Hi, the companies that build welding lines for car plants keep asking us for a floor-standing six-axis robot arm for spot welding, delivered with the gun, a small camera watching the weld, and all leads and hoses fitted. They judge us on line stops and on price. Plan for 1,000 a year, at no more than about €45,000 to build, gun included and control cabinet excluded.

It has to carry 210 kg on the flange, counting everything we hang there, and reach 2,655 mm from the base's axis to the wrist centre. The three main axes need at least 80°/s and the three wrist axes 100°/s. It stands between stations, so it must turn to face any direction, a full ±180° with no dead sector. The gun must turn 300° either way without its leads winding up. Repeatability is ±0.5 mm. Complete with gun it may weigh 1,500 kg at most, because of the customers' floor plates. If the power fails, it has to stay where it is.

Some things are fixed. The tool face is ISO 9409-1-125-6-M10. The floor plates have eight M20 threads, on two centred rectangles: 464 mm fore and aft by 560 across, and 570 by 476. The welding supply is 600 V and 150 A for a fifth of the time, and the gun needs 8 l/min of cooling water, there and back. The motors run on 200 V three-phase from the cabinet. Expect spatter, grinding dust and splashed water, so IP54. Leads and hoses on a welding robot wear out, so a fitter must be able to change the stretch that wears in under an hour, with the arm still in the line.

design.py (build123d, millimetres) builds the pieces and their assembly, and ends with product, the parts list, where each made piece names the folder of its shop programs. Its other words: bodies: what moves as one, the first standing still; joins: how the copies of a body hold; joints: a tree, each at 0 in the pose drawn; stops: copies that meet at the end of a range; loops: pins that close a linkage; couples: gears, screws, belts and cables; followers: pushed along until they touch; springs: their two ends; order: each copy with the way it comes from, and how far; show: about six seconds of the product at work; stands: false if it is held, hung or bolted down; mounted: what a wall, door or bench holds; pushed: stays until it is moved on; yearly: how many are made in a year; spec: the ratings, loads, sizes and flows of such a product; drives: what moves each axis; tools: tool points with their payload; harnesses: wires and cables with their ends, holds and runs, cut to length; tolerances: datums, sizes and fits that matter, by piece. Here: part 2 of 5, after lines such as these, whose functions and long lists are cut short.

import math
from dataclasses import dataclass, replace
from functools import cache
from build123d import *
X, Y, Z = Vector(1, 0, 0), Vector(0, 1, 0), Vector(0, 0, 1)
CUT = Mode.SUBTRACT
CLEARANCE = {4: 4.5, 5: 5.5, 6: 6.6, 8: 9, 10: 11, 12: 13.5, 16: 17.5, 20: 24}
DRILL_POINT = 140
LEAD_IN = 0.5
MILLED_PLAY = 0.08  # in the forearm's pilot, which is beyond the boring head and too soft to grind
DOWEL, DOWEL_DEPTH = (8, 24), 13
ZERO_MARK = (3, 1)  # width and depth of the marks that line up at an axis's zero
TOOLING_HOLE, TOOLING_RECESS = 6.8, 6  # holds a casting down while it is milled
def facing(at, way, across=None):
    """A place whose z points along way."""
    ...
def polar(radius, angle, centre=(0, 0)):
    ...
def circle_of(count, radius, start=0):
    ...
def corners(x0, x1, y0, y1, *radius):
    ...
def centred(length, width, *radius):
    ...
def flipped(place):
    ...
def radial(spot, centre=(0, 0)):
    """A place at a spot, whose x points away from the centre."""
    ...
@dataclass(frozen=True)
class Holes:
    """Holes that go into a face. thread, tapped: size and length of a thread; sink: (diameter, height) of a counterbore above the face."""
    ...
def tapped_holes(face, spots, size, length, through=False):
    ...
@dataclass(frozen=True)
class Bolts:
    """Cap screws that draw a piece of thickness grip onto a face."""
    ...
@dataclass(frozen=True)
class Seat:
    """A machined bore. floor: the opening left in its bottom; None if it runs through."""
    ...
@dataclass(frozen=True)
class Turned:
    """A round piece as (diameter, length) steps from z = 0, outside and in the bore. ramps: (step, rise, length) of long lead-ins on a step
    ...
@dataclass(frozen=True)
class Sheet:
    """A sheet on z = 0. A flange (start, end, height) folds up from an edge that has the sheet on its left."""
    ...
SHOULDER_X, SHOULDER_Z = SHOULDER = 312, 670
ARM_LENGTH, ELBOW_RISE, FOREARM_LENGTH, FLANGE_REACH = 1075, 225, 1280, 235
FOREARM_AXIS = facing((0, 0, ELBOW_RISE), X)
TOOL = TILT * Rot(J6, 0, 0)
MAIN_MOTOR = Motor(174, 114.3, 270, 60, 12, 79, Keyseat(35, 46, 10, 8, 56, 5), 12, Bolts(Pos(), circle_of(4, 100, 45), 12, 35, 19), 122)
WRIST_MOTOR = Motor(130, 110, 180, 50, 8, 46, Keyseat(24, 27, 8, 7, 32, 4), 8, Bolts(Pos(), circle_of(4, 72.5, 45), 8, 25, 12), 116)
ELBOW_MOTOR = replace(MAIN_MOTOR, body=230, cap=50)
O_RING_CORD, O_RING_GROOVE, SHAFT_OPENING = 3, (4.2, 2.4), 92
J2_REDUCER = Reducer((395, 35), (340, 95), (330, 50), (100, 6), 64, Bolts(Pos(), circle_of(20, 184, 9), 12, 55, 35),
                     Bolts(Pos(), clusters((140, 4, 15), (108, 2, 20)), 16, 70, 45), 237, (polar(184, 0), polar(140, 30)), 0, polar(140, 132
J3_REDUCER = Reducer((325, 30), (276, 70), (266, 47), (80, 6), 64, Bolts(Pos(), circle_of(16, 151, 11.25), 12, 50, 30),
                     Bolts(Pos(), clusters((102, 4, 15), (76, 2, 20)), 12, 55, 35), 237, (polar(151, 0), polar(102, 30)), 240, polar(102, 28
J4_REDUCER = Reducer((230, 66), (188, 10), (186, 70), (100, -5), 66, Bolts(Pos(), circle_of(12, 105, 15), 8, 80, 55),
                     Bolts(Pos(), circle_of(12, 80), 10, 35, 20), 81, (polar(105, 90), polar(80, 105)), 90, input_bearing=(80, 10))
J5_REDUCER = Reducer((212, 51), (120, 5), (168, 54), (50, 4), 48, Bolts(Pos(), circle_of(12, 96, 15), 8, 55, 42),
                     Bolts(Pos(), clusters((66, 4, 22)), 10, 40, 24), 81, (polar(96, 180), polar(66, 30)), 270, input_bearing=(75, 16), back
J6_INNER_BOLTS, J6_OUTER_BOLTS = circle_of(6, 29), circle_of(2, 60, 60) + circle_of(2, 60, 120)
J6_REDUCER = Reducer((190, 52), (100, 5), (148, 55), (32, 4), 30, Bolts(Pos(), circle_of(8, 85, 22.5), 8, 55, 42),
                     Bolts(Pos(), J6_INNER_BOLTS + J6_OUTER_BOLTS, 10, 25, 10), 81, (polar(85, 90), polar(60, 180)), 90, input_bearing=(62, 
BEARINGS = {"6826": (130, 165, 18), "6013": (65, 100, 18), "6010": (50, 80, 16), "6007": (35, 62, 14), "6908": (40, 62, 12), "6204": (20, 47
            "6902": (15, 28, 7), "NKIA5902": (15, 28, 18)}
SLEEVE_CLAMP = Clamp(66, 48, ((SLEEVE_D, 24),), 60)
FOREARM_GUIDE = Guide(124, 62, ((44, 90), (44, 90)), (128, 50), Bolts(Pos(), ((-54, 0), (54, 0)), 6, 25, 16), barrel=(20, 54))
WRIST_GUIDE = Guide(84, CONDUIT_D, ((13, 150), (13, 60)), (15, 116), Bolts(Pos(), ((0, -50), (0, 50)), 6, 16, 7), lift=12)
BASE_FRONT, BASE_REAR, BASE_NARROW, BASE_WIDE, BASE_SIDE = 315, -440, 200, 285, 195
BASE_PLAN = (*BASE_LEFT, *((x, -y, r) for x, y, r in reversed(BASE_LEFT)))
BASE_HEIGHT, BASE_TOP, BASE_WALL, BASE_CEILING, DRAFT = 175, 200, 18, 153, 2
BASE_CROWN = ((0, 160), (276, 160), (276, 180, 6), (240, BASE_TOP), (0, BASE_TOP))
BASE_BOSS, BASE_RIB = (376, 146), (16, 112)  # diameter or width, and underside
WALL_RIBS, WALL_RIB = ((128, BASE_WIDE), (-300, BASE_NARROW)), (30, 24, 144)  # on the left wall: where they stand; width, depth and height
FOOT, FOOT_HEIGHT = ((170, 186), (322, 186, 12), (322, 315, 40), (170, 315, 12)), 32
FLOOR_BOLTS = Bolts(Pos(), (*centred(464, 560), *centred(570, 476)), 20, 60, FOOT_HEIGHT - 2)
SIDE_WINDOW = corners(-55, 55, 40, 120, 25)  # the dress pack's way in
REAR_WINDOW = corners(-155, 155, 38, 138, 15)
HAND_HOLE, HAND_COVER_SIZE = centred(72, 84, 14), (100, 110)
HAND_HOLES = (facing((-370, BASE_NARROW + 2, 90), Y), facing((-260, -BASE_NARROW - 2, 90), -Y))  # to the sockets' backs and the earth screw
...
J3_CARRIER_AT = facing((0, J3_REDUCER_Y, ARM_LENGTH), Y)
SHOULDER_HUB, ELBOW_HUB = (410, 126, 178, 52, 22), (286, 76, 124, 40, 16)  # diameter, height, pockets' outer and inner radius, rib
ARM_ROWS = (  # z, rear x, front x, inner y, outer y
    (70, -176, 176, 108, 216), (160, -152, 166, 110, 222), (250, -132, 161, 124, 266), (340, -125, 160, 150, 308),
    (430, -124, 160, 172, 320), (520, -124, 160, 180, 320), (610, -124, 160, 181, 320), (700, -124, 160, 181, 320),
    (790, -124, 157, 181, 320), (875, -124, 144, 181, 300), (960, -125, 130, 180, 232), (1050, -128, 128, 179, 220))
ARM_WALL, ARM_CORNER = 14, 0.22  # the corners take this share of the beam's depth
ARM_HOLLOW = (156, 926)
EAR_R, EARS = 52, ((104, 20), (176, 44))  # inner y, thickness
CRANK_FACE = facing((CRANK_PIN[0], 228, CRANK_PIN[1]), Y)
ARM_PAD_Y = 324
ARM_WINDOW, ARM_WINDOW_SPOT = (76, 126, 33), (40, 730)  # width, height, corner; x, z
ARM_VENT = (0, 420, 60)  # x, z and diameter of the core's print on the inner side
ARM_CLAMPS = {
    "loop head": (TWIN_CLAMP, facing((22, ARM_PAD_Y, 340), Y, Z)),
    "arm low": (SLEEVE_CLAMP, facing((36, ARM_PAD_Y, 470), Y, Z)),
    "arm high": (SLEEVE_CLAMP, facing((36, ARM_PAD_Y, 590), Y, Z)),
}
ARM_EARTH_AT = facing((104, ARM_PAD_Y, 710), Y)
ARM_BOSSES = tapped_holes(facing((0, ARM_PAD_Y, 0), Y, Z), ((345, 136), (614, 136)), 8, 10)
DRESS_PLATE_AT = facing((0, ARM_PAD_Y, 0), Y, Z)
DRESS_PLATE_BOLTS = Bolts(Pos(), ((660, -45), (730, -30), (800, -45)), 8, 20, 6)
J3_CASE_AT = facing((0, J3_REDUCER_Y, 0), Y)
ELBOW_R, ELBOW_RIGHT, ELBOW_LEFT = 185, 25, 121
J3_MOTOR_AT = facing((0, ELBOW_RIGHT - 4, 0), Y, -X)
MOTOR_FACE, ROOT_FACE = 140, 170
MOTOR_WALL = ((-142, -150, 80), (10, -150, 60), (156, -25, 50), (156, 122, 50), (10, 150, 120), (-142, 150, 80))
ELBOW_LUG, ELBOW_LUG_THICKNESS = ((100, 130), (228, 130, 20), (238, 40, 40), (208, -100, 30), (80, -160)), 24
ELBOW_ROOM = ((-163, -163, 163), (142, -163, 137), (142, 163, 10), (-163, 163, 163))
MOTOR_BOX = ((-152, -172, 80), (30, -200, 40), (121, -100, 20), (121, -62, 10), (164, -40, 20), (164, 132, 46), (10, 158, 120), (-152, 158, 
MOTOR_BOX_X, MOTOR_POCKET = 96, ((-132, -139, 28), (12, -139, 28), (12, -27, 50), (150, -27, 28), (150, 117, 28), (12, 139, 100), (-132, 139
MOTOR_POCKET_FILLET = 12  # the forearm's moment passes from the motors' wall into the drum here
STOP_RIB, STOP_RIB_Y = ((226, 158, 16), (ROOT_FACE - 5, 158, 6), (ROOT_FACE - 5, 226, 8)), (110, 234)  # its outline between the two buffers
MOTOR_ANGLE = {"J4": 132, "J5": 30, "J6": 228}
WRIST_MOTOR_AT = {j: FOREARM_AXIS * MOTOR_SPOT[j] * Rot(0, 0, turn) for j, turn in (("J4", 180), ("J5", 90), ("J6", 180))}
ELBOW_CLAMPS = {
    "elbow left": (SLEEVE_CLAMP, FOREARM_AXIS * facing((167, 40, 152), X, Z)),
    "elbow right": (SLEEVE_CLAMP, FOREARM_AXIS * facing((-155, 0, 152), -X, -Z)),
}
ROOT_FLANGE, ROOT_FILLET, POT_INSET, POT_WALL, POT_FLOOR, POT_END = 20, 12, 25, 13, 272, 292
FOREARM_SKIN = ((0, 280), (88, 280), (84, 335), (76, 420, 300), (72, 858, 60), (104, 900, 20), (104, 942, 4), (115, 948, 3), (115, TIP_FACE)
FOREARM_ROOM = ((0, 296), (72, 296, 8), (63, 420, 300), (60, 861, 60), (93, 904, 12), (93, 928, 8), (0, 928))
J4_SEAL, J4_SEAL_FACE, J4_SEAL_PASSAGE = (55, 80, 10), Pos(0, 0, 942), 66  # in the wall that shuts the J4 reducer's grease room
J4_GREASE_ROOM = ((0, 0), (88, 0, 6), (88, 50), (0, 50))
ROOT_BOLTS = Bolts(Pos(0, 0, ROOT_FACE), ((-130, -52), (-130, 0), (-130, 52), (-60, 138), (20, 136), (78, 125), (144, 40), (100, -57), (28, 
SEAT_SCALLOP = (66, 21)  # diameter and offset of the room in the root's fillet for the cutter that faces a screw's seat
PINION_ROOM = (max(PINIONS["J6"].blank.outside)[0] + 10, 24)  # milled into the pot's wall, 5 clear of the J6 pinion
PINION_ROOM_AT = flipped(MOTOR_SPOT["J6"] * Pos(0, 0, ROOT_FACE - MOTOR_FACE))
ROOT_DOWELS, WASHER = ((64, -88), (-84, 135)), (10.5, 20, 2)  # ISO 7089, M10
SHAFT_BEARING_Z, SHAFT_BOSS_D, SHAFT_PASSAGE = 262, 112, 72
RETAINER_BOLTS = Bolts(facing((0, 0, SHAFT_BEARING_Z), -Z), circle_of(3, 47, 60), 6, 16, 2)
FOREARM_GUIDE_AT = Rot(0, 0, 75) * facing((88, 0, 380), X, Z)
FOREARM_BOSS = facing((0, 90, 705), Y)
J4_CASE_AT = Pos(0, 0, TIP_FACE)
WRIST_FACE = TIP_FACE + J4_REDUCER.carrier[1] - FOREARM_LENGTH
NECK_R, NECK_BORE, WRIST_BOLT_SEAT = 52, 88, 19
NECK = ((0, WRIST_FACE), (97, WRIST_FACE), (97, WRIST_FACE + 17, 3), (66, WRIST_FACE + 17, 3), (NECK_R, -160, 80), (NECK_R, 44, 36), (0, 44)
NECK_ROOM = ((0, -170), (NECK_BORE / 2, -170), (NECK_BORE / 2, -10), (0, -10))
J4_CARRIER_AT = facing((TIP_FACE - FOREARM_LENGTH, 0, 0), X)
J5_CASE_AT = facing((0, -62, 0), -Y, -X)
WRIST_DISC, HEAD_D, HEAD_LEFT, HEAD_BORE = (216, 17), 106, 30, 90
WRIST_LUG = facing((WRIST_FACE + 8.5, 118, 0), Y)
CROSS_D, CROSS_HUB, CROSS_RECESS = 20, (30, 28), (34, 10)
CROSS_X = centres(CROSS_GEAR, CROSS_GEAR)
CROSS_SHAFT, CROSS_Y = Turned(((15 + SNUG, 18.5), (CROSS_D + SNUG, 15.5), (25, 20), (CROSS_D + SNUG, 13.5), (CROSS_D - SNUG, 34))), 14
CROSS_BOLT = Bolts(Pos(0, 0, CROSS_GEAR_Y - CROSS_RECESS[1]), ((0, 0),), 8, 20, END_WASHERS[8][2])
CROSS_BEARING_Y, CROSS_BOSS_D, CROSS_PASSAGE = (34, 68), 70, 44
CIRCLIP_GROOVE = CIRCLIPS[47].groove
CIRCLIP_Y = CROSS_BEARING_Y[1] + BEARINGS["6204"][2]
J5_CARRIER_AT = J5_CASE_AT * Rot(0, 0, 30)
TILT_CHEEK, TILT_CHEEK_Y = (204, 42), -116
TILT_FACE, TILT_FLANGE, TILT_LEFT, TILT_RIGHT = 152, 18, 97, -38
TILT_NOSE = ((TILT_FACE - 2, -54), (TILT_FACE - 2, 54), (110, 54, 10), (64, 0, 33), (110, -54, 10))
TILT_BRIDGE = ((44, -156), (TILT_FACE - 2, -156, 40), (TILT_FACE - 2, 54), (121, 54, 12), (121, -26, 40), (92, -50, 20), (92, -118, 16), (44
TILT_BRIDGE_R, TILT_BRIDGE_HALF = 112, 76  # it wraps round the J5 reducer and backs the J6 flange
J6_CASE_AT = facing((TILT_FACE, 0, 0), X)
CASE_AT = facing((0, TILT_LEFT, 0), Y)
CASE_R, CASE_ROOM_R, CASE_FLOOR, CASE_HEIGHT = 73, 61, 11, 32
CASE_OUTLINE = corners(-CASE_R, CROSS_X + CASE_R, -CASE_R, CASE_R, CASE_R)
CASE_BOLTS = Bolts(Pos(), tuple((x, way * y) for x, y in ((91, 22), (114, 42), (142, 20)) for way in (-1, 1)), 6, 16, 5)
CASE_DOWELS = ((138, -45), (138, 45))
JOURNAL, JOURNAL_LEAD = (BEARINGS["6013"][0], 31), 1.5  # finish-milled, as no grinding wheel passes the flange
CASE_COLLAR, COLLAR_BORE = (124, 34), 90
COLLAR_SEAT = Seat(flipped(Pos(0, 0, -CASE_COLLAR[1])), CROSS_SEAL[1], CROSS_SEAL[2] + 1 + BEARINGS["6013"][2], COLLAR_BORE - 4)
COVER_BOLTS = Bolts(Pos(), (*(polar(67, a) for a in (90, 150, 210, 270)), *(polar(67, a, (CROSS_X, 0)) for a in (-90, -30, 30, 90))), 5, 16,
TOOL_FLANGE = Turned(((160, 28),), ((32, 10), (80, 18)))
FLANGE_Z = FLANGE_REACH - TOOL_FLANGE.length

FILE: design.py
# No metal bridges the disc: it has a spigot of its own and a bore for the swivel's, a dowel from each side, and sleeves round its screws
INSULATOR_THICKNESS, SWIVEL_SPIGOT = 10, (50, 6)
INSULATOR = Turned(((79.94, 6), (160, INSULATOR_THICKNESS)), ((SWIVEL_SPIGOT[0], 16),))
# The swivel's stator is 144 long: three weld rings and three fluid ways of 15 each, and 18 rings of 3 for servo, signals and screens.
# Its rotor's skirt reaches back over the disc, and its slimmer front half is the gun's neck
SWIVEL_Z, SWIVEL_SKIRT = FLANGE_REACH + INSULATOR_THICKNESS, (166, 12)
SWIVEL_ROTOR = Turned(((176, 146), (210, 24)))
SWIVEL_STATOR = ((248, 70), (224, 74))
SWIVEL_BOLTS = Bolts(Pos(0, 0, FLANGE_REACH), circle_of(6, 62.5, 30), 10, 70, 55)
SCREW_SLEEVE = Turned(((13, 39), (23, 3)), ((10.3, 42),))
FLANGE_DOWEL, FLANGE_DOWEL_SPOT, SWIVEL_DOWEL_SPOT = (10, 16), ((62.5, 0),), ((-62.5, 0),)
JUNCTION = (96, 218, 64, 294, 340)  # from and to across, half width, from and to along the axis
JUNCTION_SOCKET, JUNCTION_PORTS = (166, 22), ((203, -30), (203, 30), (203, 0))  # place across and height of a size 16 B housing; the hoses' ports beside it
SWIVEL_ELBOW = (225, 172, 36)  # angle, radius and diameter of the spare port's elbow
GUN_X = 305
GUN = TOOL * Pos(GUN_X, 0, 0)
GUN_FOOT = SWIVEL_Z - SWIVEL_SKIRT[1] + SWIVEL_ROTOR.length - GUN_X
GUN_BOLTS = Bolts(facing((GUN_FOOT, 0, 0), X), (*centred(168, 90), *centred(142, 128)), 10, 35, 20)
GUN_WINDOW = corners(-99, -66, -36, 36, 6)  # the leads and water hoses from the swivel pass here
GUN_PLATE, GUN_HALF, ELECTRODE_Z, GUN_TIP, GUN_OPENING = centred(212, 212, 90), 62, 100, 666, 60
GUN_BODY = ((GUN_FOOT + GUN_BOLTS.grip, -100), (385, -100, 10), (440, -80), (470, 60, 10), (400, 60), (150, 60), (140, 92, 8), (GUN_FOOT + GUN_BOLTS.grip, 92))
GUN_ARM = ((380, -100), (500, -100), (640, -72), (712, -78, 14), (712, 0), (712, 112, 6), (690, 112), (668, -18, 16), (480, -14), (380, -14))
CAP, CAP_SOCKET = (16, 20), (12, 9.5)
TRANSFORMER, TRANSFORMER_SEAMS = corners(150, 400, -262, -100, 10), (170, 350)
TERMINAL_BOX = corners(74, 150, -232, -118, 6)
# Camera, bracket, plug and lead all lie beyond the fixed electrode, no nearer to the sheet than the gun's own arm, so the throat is open.
CAMERA_PLATE_AT = facing((0, 28, 0), -Y)
CAMERA_BOLTS = Bolts(facing((698, 20, 0), Y), ((0, -14), (0, -74)), 8, 20, 8)
CAMERA_DOWEL, CAMERA_DOWELS = (6, 16), ((0, -32), (0, -56))
CAMERA_SCREWS = Bolts(facing((715, -28, 172), -Z), centred(30, 28), 6, 16, 8)
CAMERA_BODY, CAMERA_LENS = (96, 84), (56, 50)
CAMERA_AT = facing((690, -28, CAMERA_SCREWS.face.position.Z + CAMERA_BODY[1] / 2), X)
CAMERA_SOCKET = CAMERA_SCREWS.face * Pos(50, 0)
CAMERA_PLATE = Sheet(8, ((682, 0, 6), (712, 0, 6), (714, 70, 40), (740, 124, 20), (740, 154), (690, 154), (690, 116, 20), (682, 80, 20)),
                     (CAMERA_BOLTS.seen_from(CAMERA_PLATE_AT).clear(), CAMERA_SCREWS.seen_from(CAMERA_PLATE_AT).clear(),
                      replace(CAMERA_BOLTS.seen_from(CAMERA_PLATE_AT).clear(), spots=CAMERA_DOWELS, d=CAMERA_DOWEL[0], reamed=True)),
                     (((740, 154), (690, 154), 82),))

# ---------------------------------------------------------------- grease rooms: inlet and outlet in turn, each a face and the hole's depth
# Motors and reducers sit on O-rings. The flat joints between made pieces take liquid gasket and the screws thread locker, which aren't listed
# On J1 to J3 the second port is a vent. Their old grease leaves beyond the reducer: through its carrier, then the base's drain or the lower arm's hubs.

PORT_THREAD, GREASE_WAY = 8, 10
J1_GREASE_SPOT, DRAIN_RIB_D = (0, -160), 30
J1_DRAIN = replace(tapped_holes(facing((0, -BASE_WIDE - 2, 163), -Y), ((0, 0),), 12, 16), depth=BASE_WIDE + 10 + J1_GREASE_SPOT[1])
GREASE_PORTS = {
    "Turret": ((Pos(*polar(170, 150), DECK), 28), (Pos(*polar(180, -50), DECK), 28),
               *((facing((x, SHOULDER_RIGHT, z), -Y), 27) for x, z in (polar(150, 90, SHOULDER), polar(150, -30, SHOULDER)))),
    "Lower arm": tuple((at * reducer.output * Pos(*reducer.outlet, floor), floor) for reducer, at in ((J2_REDUCER, J2_CARRIER_AT), (J3_REDUCER, J3_CARRIER_AT))
                       for floor in [reducer.output_bolts.grip + 3]),
    "Elbow housing": tuple((facing((x, ELBOW_RIGHT, z), -Y), 27) for x, z in (polar(120, 270), polar(120, 180))),
    "Forearm": (*((Pos(*polar(104, MOTOR_ANGLE[j]), POT_END), POT_END - POT_FLOOR) for j in ("J6", "J4")),
                *((Rot(0, 0, angle) * facing((J4_REDUCER.flange[0] / 2, 0, 962), X), 28) for angle in (300, 150))),
    "Wrist body": ((facing((-140, -NECK_R, 0), -Y), 9), (facing((0, 0, HEAD_D / 2), Z), 9)),
    "Tilt housing": tuple((facing((129, 0, z), Z * z), TILT_BRIDGE_HALF - 20) for z in (-TILT_BRIDGE_HALF, TILT_BRIDGE_HALF)),
    "Gear case": tuple((facing(Vector(CROSS_X / 2, 0, 20) + way * CASE_R, way), CASE_R - CASE_ROOM_R) for way in (Y, -Y)),
}


# ---------------------------------------------------------------- sketches and features


def edges_of(points):
    """A closed outline through (x, y) or (x, y, corner radius), as lines (start, end) and arcs (start, middle, end)."""
    turns = []
    for before, here, after in zip((points[-1], *points), points, (*points[1:], points[0])):
        corner = Vector(here[:2])
        back, on = (Vector(before[:2]) - corner).normalized(), (Vector(after[:2]) - corner).normalized()
        if len(here) == 2:
            turns.append((corner,))
            continue
        half = math.acos(back.dot(on)) / 2
        leg, rise = here[2] / math.tan(half), here[2] / math.sin(half) - here[2]
        turns.append((corner + back * leg, corner + (back + on).normalized() * rise, corner + on * leg))
    edges = []
    for turn, following in zip(turns, (*turns[1:], turns[0])):
        edges += [turn] * (len(turn) == 3) + [(turn[-1], following[0])] * ((following[0] - turn[-1]).length > 1e-6)
    return edges


def outline(points):
    return Face(Wire([Edge.make_three_point_arc(*edge) if len(edge) == 3 else Edge.make_line(*edge) for edge in edges_of(points)]))


def inset(points, by):
    """An anticlockwise outline moved inward."""
    moved = []
    for before, here, after in zip((points[-1], *points), points, (*points[1:], points[0])):
        a, b = (Z.cross(Vector(q[:2]) - Vector(p[:2])).normalized() for p, q in ((before, here), (here, after)))
        corner = Vector(here[:2]) + (a + b) * (by / (1 + a.dot(b)))
        moved.append((corner.X, corner.Y, *(max(r - math.copysign(by, a.cross(b).Z), 14) for r in here[2:])))
    return tuple(moved)


def level(z):
    return Pos(0, 0, z)


def side(y):
    """Sketches in x and z, at y; they grow toward the robot's right."""
    return facing((0, y, 0), -Y)


def slab(points, on, height, edge=0, draft=0, mode=Mode.ADD):
    """An outline extruded from a face. edge rounds both rims, or only the far one of a drafted slab."""
    with BuildPart(mode=Mode.PRIVATE) as body:
        extrude(outline(points), abs(height), dir=(0, 0, math.copysign(1, height)), taper=draft)
        if edge:
            rims = body.edges().group_by(Axis.Z)
            fillet(rims[-1] if draft else rims[0] + rims[-1], edge)
    add(on * body.part, mode=mode)


def spun(points, on=Pos(), mode=Mode.ADD):
    """A profile (radius, z) revolved about a place's z."""
    with BuildPart(mode=Mode.PRIVATE) as body:
        revolve(Plane.XZ * outline(points), Axis.Z)
    add(on * body.part, mode=mode)


def disc(d, on, height, mode=Mode.ADD):
    """A cylinder that stands on a face, or hangs from it if its height is negative."""
    with Locations(on * level(height / 2)):
        Cylinder(d / 2, abs(height), mode=mode)


def boss(d, on, height):
    """A drafted round boss whose top is the face."""
    spun(((0, 0), (0, -height), (d / 2 + height * math.tan(math.radians(DRAFT)), -height), (d / 2, 0)), on)


def blend(piece, radius):
    """Rounds the seam that the last feature made with the body."""
    fillet(piece.edges(Select.NEW), radius)


def drill(*groups):
    cutters = []
    for holes in groups:
        r = holes.d / 2
        mouth = (holes.thread or holes.d) / 2
        point = r / math.tan(math.radians(DRILL_POINT / 2)) * holes.blind
        profile = [(0, -holes.depth - point)]
        if holes.thread and holes.tapped < holes.depth:
            profile += [(r, -holes.depth), (r, -holes.tapped), (mouth, -holes.tapped), (mouth, 0)]
        else:
            profile += [(mouth, -holes.depth), (mouth, 0)]
        profile += [(holes.sink[0] / 2, 0), (holes.sink[0] / 2, holes.sink[1]), (0, holes.sink[1])] if holes.sink else [(0, 0)]
        hole = Solid.revolve(Face(Wire.make_polygon([(r, 0, z) for r, z in profile])), 360, Axis.Z)
        cutters += [holes.face * Pos(x, y) * hole for x, y in holes.spots]
    if cutters:
        add(cutters, mode=CUT, clean=False)


def bore(*seats):
    for seat in seats:
        r = seat.d / 2
        mouth = ((r, -LEAD_IN), (r + LEAD_IN, 0)) if seat.lead_in else ((r, 0),)
        spun(((0, 0), (0, -seat.depth), (r, -seat.depth), *mouth), seat.face, CUT)


def stepped(steps, outward, ramps=()):
    """The (radius, z) line of a shaft's (outward 1) or a bore's (-1) steps, with a lead-in on each edge that stands out, but for a groove's."""
    points, z, leads = [], 0, {(k, -1): size for k, *size in ramps}
    for k, (d, length) in enumerate(steps):
        r = d / 2
        for end, way, other in ((z, 1, k - 1), (z + length, -1, k + 1)):
            proud = not 0 <= other < len(steps) or outward * (d - steps[other][0]) > 4 * LEAD_IN and other not in grooves(steps, outward)
            rise, run = leads.get((k, way), (LEAD_IN, LEAD_IN))
            points += [(r - outward * rise, end), (r, end + way * run)][::way] if proud or (k, way) in leads else [(r, end)]
        z += length
    return points


def grooves(steps, outward):
    """The numbers of the steps that lie sunk between their neighbours."""
    return [k for k in range(1, len(steps) - 1) if all(outward * (steps[other][0] - steps[k][0]) > 0 for other in (k - 1, k + 1))]


def turn(shape, on=Pos()):
    inside = stepped(shape.bore, -1) if shape.bore else [(0, 0), (0, shape.length)]
    spun(stepped(shape.outside, 1, shape.ramps) + inside[::-1], on)


def key_place(seat):
    return facing((seat.d / 2 - seat.depth, 0, seat.z), X, Z)


def key_shape(seat, height, on, mode=Mode.ADD):
    slab(centred(seat.length, seat.width, seat.width / 2), on, height, mode=mode)


def keyseats(*seats):
    for seat in seats:
        key_shape(seat, seat.depth + 1, key_place(seat), CUT)


def keyway(d, width, depth, start, length):
    slab(corners(0, d / 2 + depth, -width / 2, width / 2), level(start), length, mode=CUT)


BACKLASH, SPLINE_PLAY, PRESSURE_ANGLE = 0.06, 0.04, math.radians(20)  # off each ground tooth: 0.12 in a mesh


def toothed(module, teeth, backlash=BACKLASH, addendum=1):
    """An involute gear's outline, with the root that a hob leaves. A tooth lies on +x."""
    pitch = module * teeth / 2
    base, nose = pitch * math.cos(PRESSURE_ANGLE), 0.38 * module
    involute = lambda r: math.tan(math.acos(base / r)) - math.acos(base / r)
    half = math.pi * module / 4 - backlash / 2
    sunk = 1.25 * module - nose
    aside = half + sunk * math.tan(PRESSURE_ANGLE) + nose / math.cos(PRESSURE_ANGLE)
    flank = []
    for slope in (math.pi / 2, math.pi / 4, PRESSURE_ANGLE):
        roll = sunk / math.tan(slope)
        u, v = pitch - sunk - nose * math.sin(slope), -roll - nose * math.cos(slope)
        flank.append((math.hypot(u, v), math.atan2(v, u) + (aside + roll) / pitch))
    flank += [(r, half / pitch + involute(pitch) - involute(r)) for r in (pitch, pitch + addendum * module)]
    tooth = [(r, -a) for r, a in flank] + flank[::-1]
    p = [polar(r, math.degrees(a) + 360 * k / teeth) for k in range(teeth + 1) for r, a in tooth]
    starts = range(0, len(tooth) * teeth, len(tooth))
    arcs = [Edge.make_three_point_arc(*p[n + k:n + k + 3]) for n in starts for k in (0, 2, 5, 7)]
    return Wire(arcs + [Edge.make_line(p[n + k], p[n + k + 1]) for n in starts for k in (4, 9)])


def spur_gear(gear, *holes):
    root = gear.module * (gear.teeth - 2.5) - 2
    with BuildPart() as piece:
        turn(gear.turned_to(root))
        if gear.keyway:
            keyway(gear.seat, *gear.keyway, 0, gear.blank.length)
        drill(*holes)
        rim = Face(toothed(gear.module, gear.teeth), [Wire.make_circle(root / 2 - 2)])
        extrude(level(gear.rim_z) * rim, gear.width, dir=Z)
    return piece.part


def spline_teeth(spline, start):
    """Cuts the gaps between a shaft's teeth."""
    gaps = Face(Wire.make_circle(spline.step[0] / 2 + 1), [toothed(spline.module, spline.teeth, SPLINE_PLAY, 1.1)])
    extrude(level(start) * gaps, spline.length, dir=Z, mode=CUT)


def spline_hole(spline):
    """A hub's outline: straight flanks that touch the shaft's at the pitch circle."""
    module, pitch = spline.module, spline.module * spline.teeth / 2
    lean = math.tan(PRESSURE_ANGLE - math.pi / 2 / spline.teeth)
    flank = [(pitch + rise, math.pi * module / 4 - rise * lean) for rise in (spline.bore / 2 - pitch - 0.1, 1.2 * module)]
    gap = [(u, -v) for u, v in flank] + flank[::-1]
    return [polar(math.hypot(u, v), math.degrees(math.atan2(v, u)) + 360 * k / spline.teeth) for k in range(spline.teeth) for u, v in gap]


def round_piece(shape, keys=(), holes=(), teeth=(), hub=()):
    """teeth: a spline and where it starts. hub: a spline."""
    with BuildPart(mode=Mode.PRIVATE) as piece:
        turn(shape)
        keyseats(*keys)
        drill(*holes)
        if teeth:
            spline_teeth(*teeth)
        if hub:
            slab(spline_hole(hub[0]), level(hub[1]), hub[2], mode=CUT)
    return piece.part


def flange_place(start, end):
    """At a bend's start: x out of the sheet's edge, y along it."""
    along = (Vector(end) - Vector(start)).normalized()
    return facing(start, Z, along.cross(Z))


def sheet_piece(sheet):
    t, r = sheet.thickness, sheet.radius
    with BuildPart() as piece:
        slab(sheet.outline, Pos(), t)
        for start, end, height in sheet.flanges:
            section = ((0, 0), (r + t, 0, r + t), (r + t, height), (r, height), (r, t, r), (0, t))
            slab(section, flange_place(start, end) * side(0), -math.dist(start, end))
        for face, window in sheet.windows:
            slab(window, face, -t, mode=CUT)
        drill(*sheet.holes)
    return piece.part


def motor_bolts(motor, place):
    return motor.bolts.on(flipped(place))


def motor_pad(motor, place, height):
    slab(motor.pad, place, height)


def clamp_pad(clamp, place, height, length=0):
    slab(clamp.pad(length), place, -height)


def stop_ends(seat):
    """The two ends of the lug's face behind a buffer, in x and z."""
    return [(p.X, p.Z, 4) for way in (1, -1) for p in [(seat * Pos(way * (BUFFER[0] / 2 + 6), 0)).position]]


def dowel_hole(mouth, play=0):
    return Holes(mouth, ((0, 0),), DOWEL[0] + play, DOWEL_DEPTH, True, reamed=True)


def zero_spot(face):
    return Holes(face, ((0, 0),), *ZERO_MARK, True)


def rim_spot(reducer, face, d):
    """The zero mark on the rim of the link that a reducer carries on that face."""
    return zero_spot(face * Rot(0, 0, reducer.mark) * facing((d / 2, 0, 6), X))


def zero_line(d, angle, start, length):
    """The zero mark along a reducer's case."""
    width, depth = ZERO_MARK
    slab(((d / 2 - depth, 0), (d / 2 + depth, -width), (d / 2 + depth, width)), Rot(0, 0, angle) * level(start), length, mode=CUT)


def grease_holes(name):
    return [replace(tapped_holes(face, ((0, 0),), PORT_THREAD, min(depth, 12)), depth=depth, blind=False) for face, depth in GREASE_PORTS[name]]


def tooling(face, depth, *spots):
    return Holes(face, spots, TOOLING_HOLE, depth)


def sunk_tooling(face, depth, *spots, d=14):
    """With a cast recess that keeps the screw's head under the cutter."""
    return Holes(face * level(-TOOLING_RECESS), spots, TOOLING_HOLE, depth - TOOLING_RECESS, sink=(d, TOOLING_RECESS))


# ---------------------------------------------------------------- what is machined in each casting

SHOULDER_FACE, ELBOW_FACE = J2_CARRIER_AT * J2_REDUCER.output, J3_CARRIER_AT * J3_REDUCER.output
WRIST_REAR = facing((WRIST_FACE, 0, 0), -X)
CROSS_FACES = (facing((0, 92, 0), Y), facing((CROSS_X, TILT_LEFT, 0), Y))
BARREL_SIDES = tuple(facing(way * TRUNNION_BOSS[1], way) for way in (X, -X))
LID_AT, JACK_FACE = LID_BOLTS.face, level(LID_THICKNESS + LID_BOSS[1])


def motor_seat(motor, place):
    return Seat(flipped(place), motor.pilot, 8, SHAFT_OPENING)


def cross_seats(face):
    depth = face.position.Y - CROSS_BEARING_Y[0]
    return Seat(face, BEARINGS["6204"][1], depth, CROSS_PASSAGE - 6), Seat(face * level(-depth), CROSS_PASSAGE, 14, None, False)


SEATS = {
    "Base": (Seat(level(BASE_TOP), J1_CARRIER_D, BASE_TOP - J1_SEAT, PIPE_FOOT - 6), Seat(level(J1_SEAT), PIPE_FOOT, J1_SEAT - PIPE_Z, PIPE_BORE)),
    "Turret": (Seat(flipped(level(SKIRT_Z)), J1_PILOT, J1_FACE - SKIRT_Z, DRUM_BORE),
               Seat(CENTRE_BEARING_FACE, BEARINGS["6826"][1] + CENTRE_BEARING_PLAY, BEARINGS["6826"][2], 146),
               Seat(CENTRE_BEARING_FACE * level(-BEARINGS["6826"][2]), 154, 2, PIPE_FOOT - 4, False),
               Seat(PIPE_SEAL_FACE, PIPE_SEAL[1], PIPE_SEAL[2], PIPE_FOOT - 4),
               motor_seat(MAIN_MOTOR, J1_MOTOR_AT), motor_seat(MAIN_MOTOR, J2_MOTOR_AT),
               Seat(J2_CASE_AT, J2_REDUCER.pilot[0], 36, None), *(Seat(face, PIN_D, TRUNNION_LENGTH, None) for face in TRUNNION_FACES)),
    "Lower arm": (Seat(flipped(SHOULDER_FACE), J2_REDUCER.spigot[0], 8), Seat(flipped(ELBOW_FACE), J3_REDUCER.spigot[0], 8),
                  Seat(CRANK_FACE, PIN_D, 124, None)),
    "Elbow housing": (Seat(J3_CASE_AT, J3_REDUCER.pilot[0], 36, None), motor_seat(ELBOW_MOTOR, J3_MOTOR_AT),
                      *(motor_seat(WRIST_MOTOR, at) for at in WRIST_MOTOR_AT.values())),
    "Forearm": (Seat(RETAINER_BOLTS.face, BEARINGS["6010"][1], BEARINGS["6010"][2], SHAFT_PASSAGE), Seat(J4_CASE_AT, J4_REDUCER.pilot[0] + MILLED_PLAY, 12, 176),
                Seat(J4_SEAL_FACE, *J4_SEAL[1:], J4_SEAL_PASSAGE - 4)),
    "Wrist body": (Seat(WRIST_REAR, 100.1, 8, 80), Seat(WRIST_REAR * level(-8), 86, 47, None), Seat(J5_CASE_AT, J5_REDUCER.pilot[0], 6, HEAD_BORE),
                   *cross_seats(CROSS_FACES[0])),
    "Tilt housing": (Seat(J6_CASE_AT, J6_REDUCER.pilot[0], 6, 50), *cross_seats(CROSS_FACES[1]),
                     Seat(facing((0, TILT_CHEEK_Y, 0), Y), J5_REDUCER.spigot[0], 5)),
    "Gear case": (COLLAR_SEAT,),
    "Balancer barrel": (Seat(LID_AT, *PISTON_BORE, BARREL_BORE), Seat(level(NOSE_END), ROD_BUSH[1], ROD_BUSH[2], 54),
                        *(Seat(face, TRUNNION_BUSH[1], TRUNNION_BUSH[2]) for face in BARREL_SIDES)),
    "Rod eye": (Seat(facing((EYE_WIDTH / 2, 0, 0), X), EYE_BUSH[1], EYE_WIDTH, None),),
}
HOLES = {
    "Base": (J1_CARRIER_BOLTS.tapped(), replace(FLOOR_BOLTS.clear(), sink=(44, 2)), STOP_COVER_BOLTS.on(FORK_FACE).tapped(),
             Holes(FORK_FLOOR, ((0, 0),), DOG_PIN[0], DOG_PIN[1] - DOG_THICKNESS + 1, True, reamed=True),
             Holes(level(J1_SEAT), (J1_GREASE_SPOT,), GREASE_WAY, J1_SEAT - J1_DRAIN.face.position.Z, True)),
    "Turret": (Holes(flipped(level(J1_FACE)), tuple((x, -y) for x, y in J1_CASE_BOLTS.spots), CLEARANCE[12], J1_CASE_BOLTS.grip),
               J2_REDUCER.case_bolts.on(J2_CASE_AT).tapped(), motor_bolts(MAIN_MOTOR, J2_MOTOR_AT).tapped(),
               *(PIN_BOLTS.on(face).tapped() for face in TRUNNION_FACES), tapped_holes(LIFTING_PAD, ((-28, 0), (28, 0)), 16, 20),
               tapped_holes(SHOULDER_PAD, ((-16, 0), (16, 0)), 12, 18)),
    "Lower arm": (J2_REDUCER.carrier_bolts.on(J2_CARRIER_AT).clear(3), J3_REDUCER.carrier_bolts.on(J3_CARRIER_AT).clear(3), PIN_BOLTS.on(CRANK_FACE).tapped(),
                  EARTH_BOLT.on(ARM_EARTH_AT).tapped(18), ARM_BOSSES,
                  DRESS_PLATE_BOLTS.on(DRESS_PLATE_AT).tapped(24), *(clamp.bolts().on(at).tapped(24 if clamp is SLEEVE_CLAMP else 0) for clamp, at in ARM_CLAMPS.values())),
    "Elbow housing": (J3_REDUCER.case_bolts.on(J3_CASE_AT).tapped(), motor_bolts(MAIN_MOTOR, J3_MOTOR_AT).tapped(),
                      *(motor_bolts(WRIST_MOTOR, at).tapped() for at in WRIST_MOTOR_AT.values()), ROOT_BOLTS.on(FOREARM_AXIS).tapped()),
    "Forearm": (Holes(flipped(level(ROOT_FACE)), tuple((x, -y) for x, y in ROOT_BOLTS.spots), CLEARANCE[10], ROOT_BOLTS.grip - WASHER[2]),
                RETAINER_BOLTS.tapped(), J4_REDUCER.case_bolts.on(J4_CASE_AT).tapped()),
    "Wrist body": (Holes(WRIST_REAR, J4_REDUCER.output_bolts.spots, CLEARANCE[10], J4_REDUCER.output_bolts.grip), J5_REDUCER.case_bolts.on(J5_CASE_AT).tapped()),
    "Tilt housing": (J5_REDUCER.carrier_bolts.on(J5_CARRIER_AT).clear(18), J6_REDUCER.case_bolts.on(J6_CASE_AT).tapped(), CASE_BOLTS.on(CASE_AT).tapped(),
                     Holes(CASE_AT, CASE_DOWELS, DOWEL[0], 16, True, reamed=True)),
    "Gear case": (CASE_BOLTS.clear(CASE_FLOOR - CASE_BOLTS.grip), COVER_BOLTS.on(level(CASE_HEIGHT)).tapped(), Holes(level(CASE_FLOOR), ((CROSS_X, 0),), CROSS_HUB[0] + 6, CASE_FLOOR),
                  Holes(level(CASE_FLOOR), CASE_DOWELS, DOWEL[0], CASE_FLOOR, reamed=True)),
    "Balancer barrel": (LID_BOLTS.tapped(),),

    "Balancer lid": (LID_BOLTS.seen_from(LID_AT).clear(LID_THICKNESS - LID_BOLTS.grip), tapped_holes(JACK_FACE, ((0, 0),), JACK_THREAD, 20, True)),
    "Rod eye": (tapped_holes(flipped(level(-EYE_SHANK)), ((0, 0),), ROD_THREAD, 39),),
    "Piston": (tapped_holes(level(PISTON.length), ((0, 0),), ROD_THREAD, PISTON.length, True), PISTON_VENTS),
    "Cross shaft": (replace(CROSS_BOLT, face=level(CROSS_SHAFT.length)).tapped(),),
    "Pin": (PIN_BOLTS.on(flipped(level(PIN_CAP[1]))).clear(PIN_CAP[1] - PIN_BOLTS.grip),),
    "Tool flange": (replace(J6_REDUCER.output_bolts, spots=J6_INNER_BOLTS).clear(),
                    replace(J6_REDUCER.output_bolts, spots=J6_OUTER_BOLTS).clear(TOOL_FLANGE.bore[1][1]), SWIVEL_BOLTS.seen_from(level(FLANGE_Z)).tapped(),
                    Holes(level(TOOL_FLANGE.length), FLANGE_DOWEL_SPOT, FLANGE_DOWEL[0], 12, True, reamed=True)),
    "Insulating disc": (Holes(level(INSULATOR.length), SWIVEL_BOLTS.spots, CLEARANCE[10], INSULATOR_THICKNESS),
                        Holes(level(INSULATOR.length), FLANGE_DOWEL_SPOT + SWIVEL_DOWEL_SPOT, FLANGE_DOWEL[0], INSULATOR_THICKNESS, reamed=True)),
}
JIG_HOLES = {
    "Base": (sunk_tooling(flipped(level(0)), FOOT_HEIGHT, *centred(570, 570), d=20), sunk_tooling(FORK_FACE, FORK_HEIGHT + 12, *corners(-80, 80, 10, 55), d=20),
             PANEL_BOLTS.on(PANEL_AT).tapped(), SERVICE_BOLTS.on(SERVICE_AT).tapped(),
             HOOP_BOLTS.on(HOOP_AT).tapped(), *(EARTH_BOLT.on(at).tapped() for at in (EARTH_AT, SCREEN_EARTH_AT)),
             *(clamp.bolts().on(at).tapped() for clamp, at in BASE_CLAMPS.values()),
             *(HAND_COVER_BOLTS.on(at).tapped() for at in HAND_HOLES), J1_DRAIN, zero_spot(J1_MARK_BOSS)),
    "Turret": (tooling(level(FLANGE_TOP), FLANGE_TOP - SKIRT_Z, *(polar(276, a) for a in (40, 160, 200, 220, 300, 320))),
               *grease_holes("Turret"), motor_bolts(MAIN_MOTOR, J1_MOTOR_AT).tapped(), GUARD_BOLTS.on(GUARD_AT).tapped(),
               *(clamp.bolts().on(at).tapped() for clamp, at in TURRET_CLAMPS.values()), *(BUFFER_BOLTS.on(at).tapped() for at in J2_BUFFERS)),
    "Lower arm": (sunk_tooling(flipped(SHOULDER_FACE), 48, *circle_of(3, 78, -90), d=22), sunk_tooling(flipped(ELBOW_FACE), 38, *circle_of(3, 57, -90), d=22),
                  rim_spot(J2_REDUCER, SHOULDER_FACE, SHOULDER_HUB[0]), rim_spot(J3_REDUCER, ELBOW_FACE, ELBOW_HUB[0]), *grease_holes("Lower arm")),
    "Elbow housing": (*grease_holes("Elbow housing"),
                      Holes(FOREARM_AXIS * level(ROOT_FACE), ROOT_DOWELS, DOWEL[0], 16, True, reamed=True), *(BUFFER_BOLTS.on(at).tapped() for at in J3_BUFFERS),
                      *(clamp.bolts().on(at).tapped() for clamp, at in ELBOW_CLAMPS.values())),
    "Forearm": (sunk_tooling(flipped(level(ROOT_FACE)), ROOT_FLANGE, (-16, 138), (-20, -138), (144, -84), (-118, 108)),
                Holes(level(ROOT_FACE + ROOT_FLANGE), ROOT_DOWELS, DOWEL[0], ROOT_FLANGE, reamed=True),
                FOREARM_GUIDE.bolts.on(FOREARM_GUIDE_AT).tapped(), tapped_holes(FOREARM_BOSS, ((0, 0),), 12, 16), *grease_holes("Forearm")),
    "Wrist body": (sunk_tooling(J5_CASE_AT, WRIST_DISC[1], *(polar(97, a) for a in (60, 90, 120, 240, 270, 300))), WRIST_GUIDE.bolts.on(WRIST_LUG).tapped(),
                   *grease_holes("Wrist body"), rim_spot(J4_REDUCER, J4_CARRIER_AT * J4_REDUCER.output, 2 * NECK[1][0])),
    "Tilt housing": (sunk_tooling(facing((0, TILT_CHEEK_Y, 0), Y), TILT_CHEEK[1], *(polar(89, a) for a in (80, 150, 210, 280))), *grease_holes("Tilt housing"),
                     rim_spot(J5_REDUCER, J5_CASE_AT * J5_REDUCER.output, TILT_CHEEK[0])),
    "Gear case": grease_holes("Gear case"),
    "Tool flange": (rim_spot(J6_REDUCER, Pos(), TOOL_FLANGE.outside[0][0]),),
}
CLOCKING = {  # the diamond pin between each reducer part and its link: the link, and the mouth of its hole there
    "J1 carrier": ("Base", J1_CARRIER_DOWEL), "J1 case": ("Turret", J1_CASE_DOWEL),
    "J2 case": ("Turret", J2_CASE_AT * J2_REDUCER.case_dowel), "J2 carrier": ("Lower arm", J2_CARRIER_AT * J2_REDUCER.carrier_dowel),
    "J3 carrier": ("Lower arm", J3_CARRIER_AT * J3_REDUCER.carrier_dowel), "J3 case": ("Elbow housing", J3_CASE_AT * J3_REDUCER.case_dowel),
    "J4 case": ("Forearm", J4_CASE_AT * J4_REDUCER.case_dowel), "J4 carrier": ("Wrist body", J4_CARRIER_AT * J4_REDUCER.carrier_dowel),
    "J5 case": ("Wrist body", J5_CASE_AT * J5_REDUCER.case_dowel), "J5 carrier": ("Tilt housing", J5_CARRIER_AT * J5_REDUCER.carrier_dowel),
    "J6 case": ("Tilt housing", J6_CASE_AT * J6_REDUCER.case_dowel), "J6 carrier": ("Tool flange", flipped(radial(J6_REDUCER.dowels[1]))),
}
DOWEL_HOLES = {name: dowel_hole(mouth) for name, (_, mouth) in CLOCKING.items()}
DOWEL_HOLES["J5 carrier"] = replace(dowel_hole(flipped(CLOCKING["J5 carrier"][1]) * level(TILT_CHEEK[1])), depth=TILT_CHEEK[1], blind=False)  # driven in from outside
for dowel_name, (link_name, _) in CLOCKING.items():
    HOLES[link_name] += (DOWEL_HOLES[dowel_name],)
GROOVES = {name: face * level(CIRCLIP_Y - face.position.Y) for name, face in zip(("Wrist body", "Tilt housing"), CROSS_FACES)}


def machine(name):
    bore(*SEATS.get(name, ()))
    if name == "Base":
        slab(FORK_POCKET, FORK_FACE, -FORK_GAP, mode=CUT)
        disc(DOG_WIDTH + 2 * HEEL_PLAY, FORK_FACE, -FORK_GAP, CUT)
    if name == "Forearm":
        disc(PINION_ROOM[0], PINION_ROOM_AT, -PINION_ROOM[1], CUT)
    if name == "Wrist body":
        r, length = JOURNAL[0] / 2, JOURNAL[1]
        spun(((r - JOURNAL_LEAD, 0), (r, -JOURNAL_LEAD * math.sqrt(3)), (r, -length), (CROSS_BOSS_D, -length), (CROSS_BOSS_D, 0)), CROSS_FACES[0], CUT)
    if name in GROOVES:
        disc(CIRCLIP_GROOVE[0], GROOVES[name], CIRCLIP_GROOVE[1], CUT)
    drill(*HOLES.get(name, ()), *JIG_HOLES.get(name, ()))


# ---------------------------------------------------------------- castings


@cache
def base_casting():
    with BuildPart() as room:
        slab(inset(BASE_PLAN, BASE_WALL), level(0), BASE_CEILING, edge=6, draft=DRAFT)
        disc(BASE_BOSS[0], level(BASE_BOSS[1]), BASE_HEIGHT, CUT)
        for angle in (45, 135):
            slab(centred(900, BASE_RIB[0]), Rot(0, 0, angle) * level(BASE_RIB[1]), BASE_HEIGHT, mode=CUT)
    with BuildPart() as piece:
        slab(BASE_PLAN, level(0), BASE_HEIGHT, edge=10, draft=DRAFT)
        spun(BASE_CROWN)
        for sx, sy in centred(2, 2):
            slab([(sx * x, sy * y, *r) for x, y, *r in FOOT][::int(sx * sy)], level(0), FOOT_HEIGHT, edge=4, draft=DRAFT)
        slab(centred(*PANEL_SIZE, 8), PANEL_AT, -BASE_WALL)
        slab(centred(88, 100, 8), SERVICE_AT, -BASE_WALL)
        slab(centred(204, 70, 8), HOOP_AT * facing((0, 0, 33), Y), -BASE_WALL)
        for place in HAND_HOLES:
            slab(centred(*HAND_COVER_SIZE, 6), place, -BASE_WALL)
        for spot in WALL_RIBS:
            slab(centred(*WALL_RIB[:2], 8), Pos(*spot), WALL_RIB[2], draft=DRAFT)
        boss(26, J1_MARK_BOSS, 24)
        slab(FORK, FORK_FACE, -FORK_HEIGHT)
        add(room.part, mode=CUT)
        disc(PIN_BOSS[0], FORK_FLOOR, -PIN_BOSS[1])
        disc(DRAIN_RIB_D, J1_DRAIN.face, -J1_DRAIN.depth)
        spun(((0, 100), (215, 100), (140, 144), (80, 144), (PIPE_BORE / 2, 152, 26), (PIPE_BORE / 2, BASE_TOP + 5), (0, BASE_TOP + 5)), mode=CUT)
        slab(TRUNK_LUG, BASE_CLAMPS["trunk"][1], -24)
        clamp_pad(*BASE_CLAMPS["dress in"], 28, 54)
        for place in HAND_HOLES:
            slab(HAND_HOLE, place, -BASE_WALL - 12, mode=CUT)
        slab(EARTH_LUG, EARTH_AT, -24)
        slab(REAR_WINDOW, facing((BASE_REAR - 10, 0, 0), X), 45, mode=CUT)
        slab(SIDE_WINDOW, side(35 - BASE_WIDE), 45, mode=CUT)
    return piece.part


@cache
def turret_casting():
    width = SHOULDER_LEFT - SHOULDER_RIGHT
    with BuildPart() as pocket:
        slab(PEDESTAL_POCKET, side(SHOULDER_LEFT - PEDESTAL_WALL), width - PEDESTAL_WALL - PEDESTAL_SKIN, edge=5)
        for window in PEDESTAL_WINDOWS:
            slab(window, side(SHOULDER_RIGHT), -2 * PEDESTAL_SKIN)
        disc(2 * SHOULDER_R - 4, side(SHOULDER_LEFT) * Pos(*SHOULDER), 2 * width, CUT)
    with BuildPart() as shoulder:
        slab(PEDESTAL, side(SHOULDER_LEFT), width)
        disc(2 * SHOULDER_R, side(SHOULDER_LEFT) * Pos(*SHOULDER) * Rot(0, 0, -90), width)
        fillet(shoulder.edges(Select.NEW).filter_by(Axis.Y), 30)
        fillet([edge for face in shoulder.faces().filter_by(Axis.Y) for edge in face.edges() if edge.center().Z > FLANGE_TOP], 10)
        add(pocket.part, mode=CUT)
        for seat, back in zip(J2_BUFFERS, STOP_LUG_BACKS):
            top = seat.position.Y + BUFFER[1] / 2 + 5
            slab([(p.X, p.Z, back if z else 8) for x, z in corners(-STOP_LUG[0] / 2, STOP_LUG[0] / 2, -STOP_LUG[1], 0) for p in [(seat * Pos(x, 0, z)).position]],
                 side(top), top - SHOULDER_LEFT + PEDESTAL_WALL + 30, edge=4)
        boss(J2_REDUCER.flange[0] + 3, J2_CASE_AT, 8)
        motor_pad(MAIN_MOTOR, J2_MOTOR_AT, 8)
    with BuildPart() as cheeks:
        slab(INNER_CHEEK, side(INNER_CHEEK_Y), -CHEEK_THICKNESS, edge=6)
        slab(CHEEK_ARCH, side(INNER_CHEEK_Y - 1), -CHEEK_THICKNESS - 2, mode=CUT)
        slab(OUTER_CHEEK, side(OUTER_CHEEK_Y), -CHEEK_THICKNESS, edge=6)
        slab(centred(*LIFTING_PAD_SIZE), LIFTING_PAD, -10)
        blend(cheeks, 3)
        for face, thrust in zip(TRUNNION_FACES, THRUST_FACES):
            boss(2 * TRUNNION_R, face, BALANCER_Y + TRUNNION_REACH - OUTER_CHEEK_Y)
            disc(THRUST_PAD[0], thrust, -THRUST_PAD[1])
    with BuildPart() as pads:
        for x, z in GUARD_BOLTS.spots:
            boss(30, GUARD_AT * Pos(x, z), 60 if x < 0 else 16)
        motor_pad(MAIN_MOTOR, J1_MOTOR_AT, 40)
        slab(centred(*SHOULDER_PAD_SIZE), SHOULDER_PAD, -60)
        for angle in DRUM_RIB_ANGLES:
            slab(DRUM_RIB, Rot(0, 0, angle) * side(DRUM_RIB_WIDTH / 2), DRUM_RIB_WIDTH)
        slab(FLANGE_TAB, Rot(0, 0, FLANGE_TAB_ANGLE) * level(FLANGE_TOP - 5), -10)
        for clamp, place in TURRET_CLAMPS.values():
            clamp_pad(clamp, place, 27)
    with BuildPart() as rooms:
        spun(((0, SKIRT_Z), (DRUM_BORE / 2, SKIRT_Z), (DRUM_BORE / 2, DECK_UNDER, 8), (PIPE_FOOT / 2, DECK_UNDER), (PIPE_FOOT / 2, DECK + 10), (0, DECK + 10)))
        spun(((0, -36), (0, -103), (192, -103, 8), (192, -36, 8)), J2_CASE_AT)
        for place in (J1_MOTOR_AT, J2_MOTOR_AT):
            disc(SHAFT_OPENING, place, 50)
        spun(corners(PIPE_FOOT / 2, CENTRE_BOSS_D / 2, -12, 0), CENTRE_BEARING_FACE, CUT)
    with BuildPart() as piece:
        spun(((0, SKIRT_Z), (SKIRT_R, SKIRT_Z), (SKIRT_R - 1, FLANGE_TOP, 4), (DRUM_R + 1, FLANGE_TOP, 3), (DRUM_R - 1, DECK, 10), (0, DECK)))
        slab(TRAY, level(DECK_UNDER), DECK - DECK_UNDER - 1, edge=5)
        slab(STOP_NOSE, level(SKIRT_Z), FLANGE_TOP - SKIRT_Z - 4, edge=5)
        boss(PIPE_BOSS_D, PIPE_SEAL_FACE, 8)
        with Locations(*J1_CASE_BOLTS.heads()):
            disc(J1_BOLT_SEAT, Pos(), -6)
            disc(30, level(20), DECK - FLANGE_TOP, CUT)
        add([shoulder.part, cheeks.part, pads.part])
        add(rooms.part, mode=CUT)
    return piece.part


def arm_beam(rows, wall=0):
    sections = []
    for z, rear, front, inner, outer in rows:
        box = corners(rear + wall, front - wall, inner + wall, outer - wall, max(ARM_CORNER * (outer - inner) - wall, 5))
        edges = edges_of(box)
        curves = [Edge.make_bezier(edge[0], corner[:2], edge[2]) for edge, corner in zip(edges[::2], box)]
        sections.append(level(z) * Face(Wire([e for curve, edge in zip(curves, edges[1::2]) for e in (curve, Edge.make_line(*edge))])))
    with BuildPart(mode=Mode.PRIVATE) as beam:
        loft(sections)
    return beam.part


def hub_pockets(hub, floor):
    """Three bolt pockets between three ribs."""
    _, height, outer, inner, rib = hub
    with BuildPart(mode=Mode.PRIVATE) as pockets:
        spun(((inner + 4, floor, 6), (outer - 4, floor, 6), (outer, height + 40), (inner, height + 40)), Rot(0, 0, 30))
        for angle in (30, 150, 270):
            slab(((-rib / 2 - 3, 0), (rib / 2 + 3, 0), (rib / 2 - 1, height + 50), (1 - rib / 2, height + 50)), Rot(0, 0, angle) * facing((0, 0, 0), X), outer + 5, mode=CUT)
        spun(((0, height - 16), (inner - 14, height - 16, 5), (inner - 12, height + 40), (0, height + 40)))
        spun(((0, 0), (inner - 14, 0), (inner - 17, height - 34, 8), (0, height - 34)))
    return pockets.part


@cache
def lower_arm_casting():
    hubs = ((SHOULDER_HUB, SHOULDER_FACE, J2_REDUCER), (ELBOW_HUB, ELBOW_FACE, J3_REDUCER))
    ear = ((-150, -100), (-150, 100), (-CRANK - EAR_R, 30, EAR_R - 10), (-CRANK - EAR_R, -30, EAR_R - 10))
    with BuildPart() as fittings:
        for (d, height, *_), face, _ in hubs:
            spun(((0, 0), (d / 2, 0), (d / 2 - 3, height, 8), (0, height)), face * Rot(0, 0, 90 if face is SHOULDER_FACE else -90))
        for y, thickness in EARS:
            slab(ear, side(y) * Rot(0, 0, CRANK_DIP), -thickness, edge=4)
        boss(PIN_CAP[0] + 4, CRANK_FACE, 12)
        for clamp, place in ARM_CLAMPS.values():
            clamp_pad(clamp, place, 30)
        for spot in DRESS_PLATE_BOLTS.spots:
            boss(28, DRESS_PLATE_AT * Pos(*spot), 14)
        boss(28, ARM_EARTH_AT, 14)
        for spot in ARM_BOSSES.spots:
            boss(24, ARM_BOSSES.face * Pos(*spot), 16)
        for face in (J2_STRIKERS[1], *(level(ARM_LENGTH) * face for face in J3_STRIKERS)):
            slab(centred(*BUFFER[:2], 6), face, -44, edge=3)
    with BuildPart() as room:
        add(arm_beam(ARM_ROWS, ARM_WALL))
        slab(centred(800, 800), level(ARM_HOLLOW[0]), ARM_HOLLOW[1] - ARM_HOLLOW[0], mode=Mode.INTERSECT)
        disc(SHOULDER_HUB[0] - 14, SHOULDER_FACE, 200, CUT)
        slab(centred(*ARM_WINDOW), side(ARM_PAD_Y + 10) * Pos(*ARM_WINDOW_SPOT), 180)
        disc(ARM_VENT[2], side(220) * Pos(*ARM_VENT[:2]), 90)
    with BuildPart() as piece:
        add(arm_beam(ARM_ROWS))
        add(fittings.part)
        add([room.part, *(face * hub_pockets(hub, reducer.output_bolts.grip + 3) for hub, face, reducer in hubs)], mode=CUT)
    return piece.part


@cache
def elbow_housing_casting():
    drum = ((-ELBOW_R, -ELBOW_R, ELBOW_R), (ROOT_FACE - 3, -ELBOW_R, ELBOW_R - 30), (ROOT_FACE - 3, ELBOW_R, 12), (-ELBOW_R, ELBOW_R, ELBOW_R))
    with BuildPart() as box:
        slab(MOTOR_BOX, FOREARM_AXIS * level(MOTOR_BOX_X), ROOT_FACE - 4 - MOTOR_BOX_X, edge=4)
        slab((*stop_ends(J3_BUFFERS[0]), *STOP_RIB, *stop_ends(J3_BUFFERS[1])), side(STOP_RIB_Y[1]), STOP_RIB_Y[1] - STOP_RIB_Y[0], edge=3)
        slab(MOTOR_POCKET, FOREARM_AXIS * level(MOTOR_FACE + 3), -WRIST_MOTOR.body, edge=MOTOR_POCKET_FILLET, mode=CUT)
    with BuildPart() as piece:
        slab(drum, side(ELBOW_LEFT), ELBOW_LEFT - ELBOW_RIGHT, edge=8)
        slab(MOTOR_WALL, FOREARM_AXIS * level(ROOT_FACE), MOTOR_FACE + 3 - ROOT_FACE)
        slab(ELBOW_LUG, side(ELBOW_LEFT - 4), ELBOW_LUG_THICKNESS, edge=5)
        boss(J3_REDUCER.flange[0] + 3, J3_CASE_AT, 14)
        add(box.part)
        motor_pad(MAIN_MOTOR, J3_MOTOR_AT, 8)
        for place in WRIST_MOTOR_AT.values():
            motor_pad(WRIST_MOTOR, place, 6)
        for clamp, place in ELBOW_CLAMPS.values():
            clamp_pad(clamp, place, 10, 26)
        slab(ELBOW_ROOM, side(ELBOW_LEFT - 32), 37, edge=5, mode=CUT)
        disc(SHAFT_OPENING, J3_MOTOR_AT, 40, CUT)
        for place in WRIST_MOTOR_AT.values():
            disc(SHAFT_OPENING, place, ROOT_FACE - MOTOR_FACE, CUT)
    return piece.part


def root_seats():
    """The seats of the forearm's screws, each with its x toward the flange's edge."""
    rim = (ROOT_BOLTS.face * level(ROOT_BOLTS.grip - WASHER[2]) * outline(MOTOR_WALL)).outer_wire()
    seats = [head.position - Z * WASHER[2] for head in ROOT_BOLTS.heads()]
    return [facing(at, Z, rim.closest_points(at)[0] - at) for at in seats]


@cache
def forearm_casting():
    with BuildPart() as piece:
        slab(inset(MOTOR_WALL, POT_INSET), level(ROOT_FACE), POT_END - ROOT_FACE, edge=18, draft=1)
        slab(MOTOR_WALL, level(ROOT_FACE), ROOT_FLANGE)
        fillet(piece.faces().filter_by(Axis.Z).sort_by(Axis.Z)[1].inner_wires()[0].edges(), ROOT_FILLET)
        spun(FOREARM_SKIN, Rot(0, 0, -90))
        blend(piece, 8)
        with Locations(*root_seats()):
            disc(WASHER[1] + 2, Pos(), -5)
            disc(SEAT_SCALLOP[0], Pos(SEAT_SCALLOP[1], 0), ROOT_FILLET, CUT)
        for spot in FOREARM_GUIDE.bolts.spots:
            boss(24, FOREARM_GUIDE_AT * Pos(*spot), 22)
        boss(34, FOREARM_BOSS, 26)
        slab(inset(MOTOR_WALL, POT_INSET + POT_WALL), level(ROOT_FACE), POT_FLOOR - ROOT_FACE, edge=8, draft=1, mode=CUT)
        boss(SHAFT_BOSS_D, RETAINER_BOLTS.face, 14)
        spun(FOREARM_ROOM, mode=CUT)
        spun(J4_GREASE_ROOM, J4_SEAL_FACE, CUT)
        disc(J4_SEAL_PASSAGE, J4_SEAL_FACE, -30, CUT)
        disc(SHAFT_PASSAGE, level(SHAFT_BEARING_Z), 50, CUT)
    return piece.part


@cache
def wrist_body_casting():
    across = facing((0, 0, 0), Y)
    right = J5_CASE_AT.position.Y
    with BuildPart() as piece:
        spun(NECK, facing((0, 0, 0), X, -Y))
        spun(((0, right), (WRIST_DISC[0] / 2, right), (WRIST_DISC[0] / 2, right + WRIST_DISC[1], 4), (HEAD_D / 2, right + WRIST_DISC[1], 5), (HEAD_D / 2, HEAD_LEFT, 14),
              (CROSS_BOSS_D / 2 + 1, HEAD_LEFT + 26, 14), (CROSS_BOSS_D / 2, CROSS_FACES[0].position.Y), (0, CROSS_FACES[0].position.Y)), across)
        with Locations(*J4_REDUCER.carrier_bolts.on(J4_CARRIER_AT).heads()):
            disc(WRIST_BOLT_SEAT, Pos(), -5)
        slab(centred(*WRIST_GUIDE.foot, 3), WRIST_LUG, -48)
        spun(NECK_ROOM, facing((0, 0, 0), X), CUT)
        spun(((0, right), (HEAD_BORE / 2, right), (HEAD_BORE / 2, 24, 12), (0, 24)), across, CUT)
    return piece.part

@cache
def tilt_housing_casting():
    (d, thickness), room = TILT_CHEEK, TILT_RIGHT - TILT_CHEEK_Y
    with BuildPart() as bridge:
        slab(TILT_BRIDGE, level(-TILT_BRIDGE_HALF), 2 * TILT_BRIDGE_HALF, edge=3)
        spun(((0, -2), (TILT_BRIDGE_R, -2, 8), (TILT_BRIDGE_R, room, 6), (0, room)), facing((0, TILT_CHEEK_Y, 0), Y, -X), CUT)
    with BuildPart() as piece:
        spun(((0, 0), (d / 2, 0), (d / 2 - 1, thickness, 8), (40, thickness, 4), (34, thickness - 8, 4), (0, thickness - 8)), facing((0, TILT_CHEEK_Y, 0), -Y))
        add(bridge.part)
        spun(((0, 0), (0, -TILT_FLANGE), (J6_REDUCER.flange[0] / 2, -TILT_FLANGE, 3), (J6_REDUCER.flange[0] / 2, 0)), J6_CASE_AT)
        slab(TILT_NOSE, side(TILT_LEFT), TILT_LEFT - TILT_RIGHT)
        spun(((0, -26), (25, -26, 8), (25, 24), (0, 24)), facing((CROSS_X, 0, 0), Y), CUT)
        disc(48, J6_CASE_AT, CROSS_X - TILT_FACE, CUT)
    return piece.part


@cache
def gear_case_casting():
    with BuildPart() as piece:
        slab(CASE_OUTLINE, Pos(), CASE_HEIGHT)
        slab(corners(-CASE_ROOM_R, CROSS_X + CASE_ROOM_R, -CASE_ROOM_R, CASE_ROOM_R, CASE_ROOM_R), level(CASE_FLOOR), CASE_HEIGHT, edge=3, mode=CUT)
        disc(CASE_COLLAR[0], Pos(), -CASE_COLLAR[1])
        disc(COLLAR_BORE, level(CASE_FLOOR), -CASE_FLOOR - CASE_COLLAR[1], CUT)
    return piece.part


@cache
def balancer_barrel_casting():
    r, nose = BARREL_D / 2, NOSE_D / 2
    (band, band_z), (crown, crown_z) = ((d / 2, z) for d, z in BARREL_STEPS)
    with BuildPart() as piece:
        spun(((BARREL_BORE / 2, BARREL_REAR), (r, BARREL_REAR), (r, band_z, 2), (band, band_z, 2), (band, crown_z, 3), (crown, crown_z, 3),
              (crown, BARREL_FRONT, 8), (nose + 8, BARREL_FRONT, 4), (nose + 7, 320, 3), (nose, 320, 3), (nose - 1, NOSE_END, 4),
              (27, NOSE_END), (27, BARREL_FLOOR - SPRING_STEP), (BARREL_BORE / 2, BARREL_FLOOR - SPRING_STEP, 2)), Rot(0, 0, -90))
        for k, (d, *_) in enumerate(SPRINGS.values()):
            disc(d + 3, level(BARREL_FLOOR + k * SPRING_STEP), -2 * SPRING_STEP, CUT)
        for face in BARREL_SIDES:
            boss(TRUNNION_BOSS[0], face, TRUNNION_BOSS[1] - PISTON_BORE[0] / 2 - 1)
    return piece.part
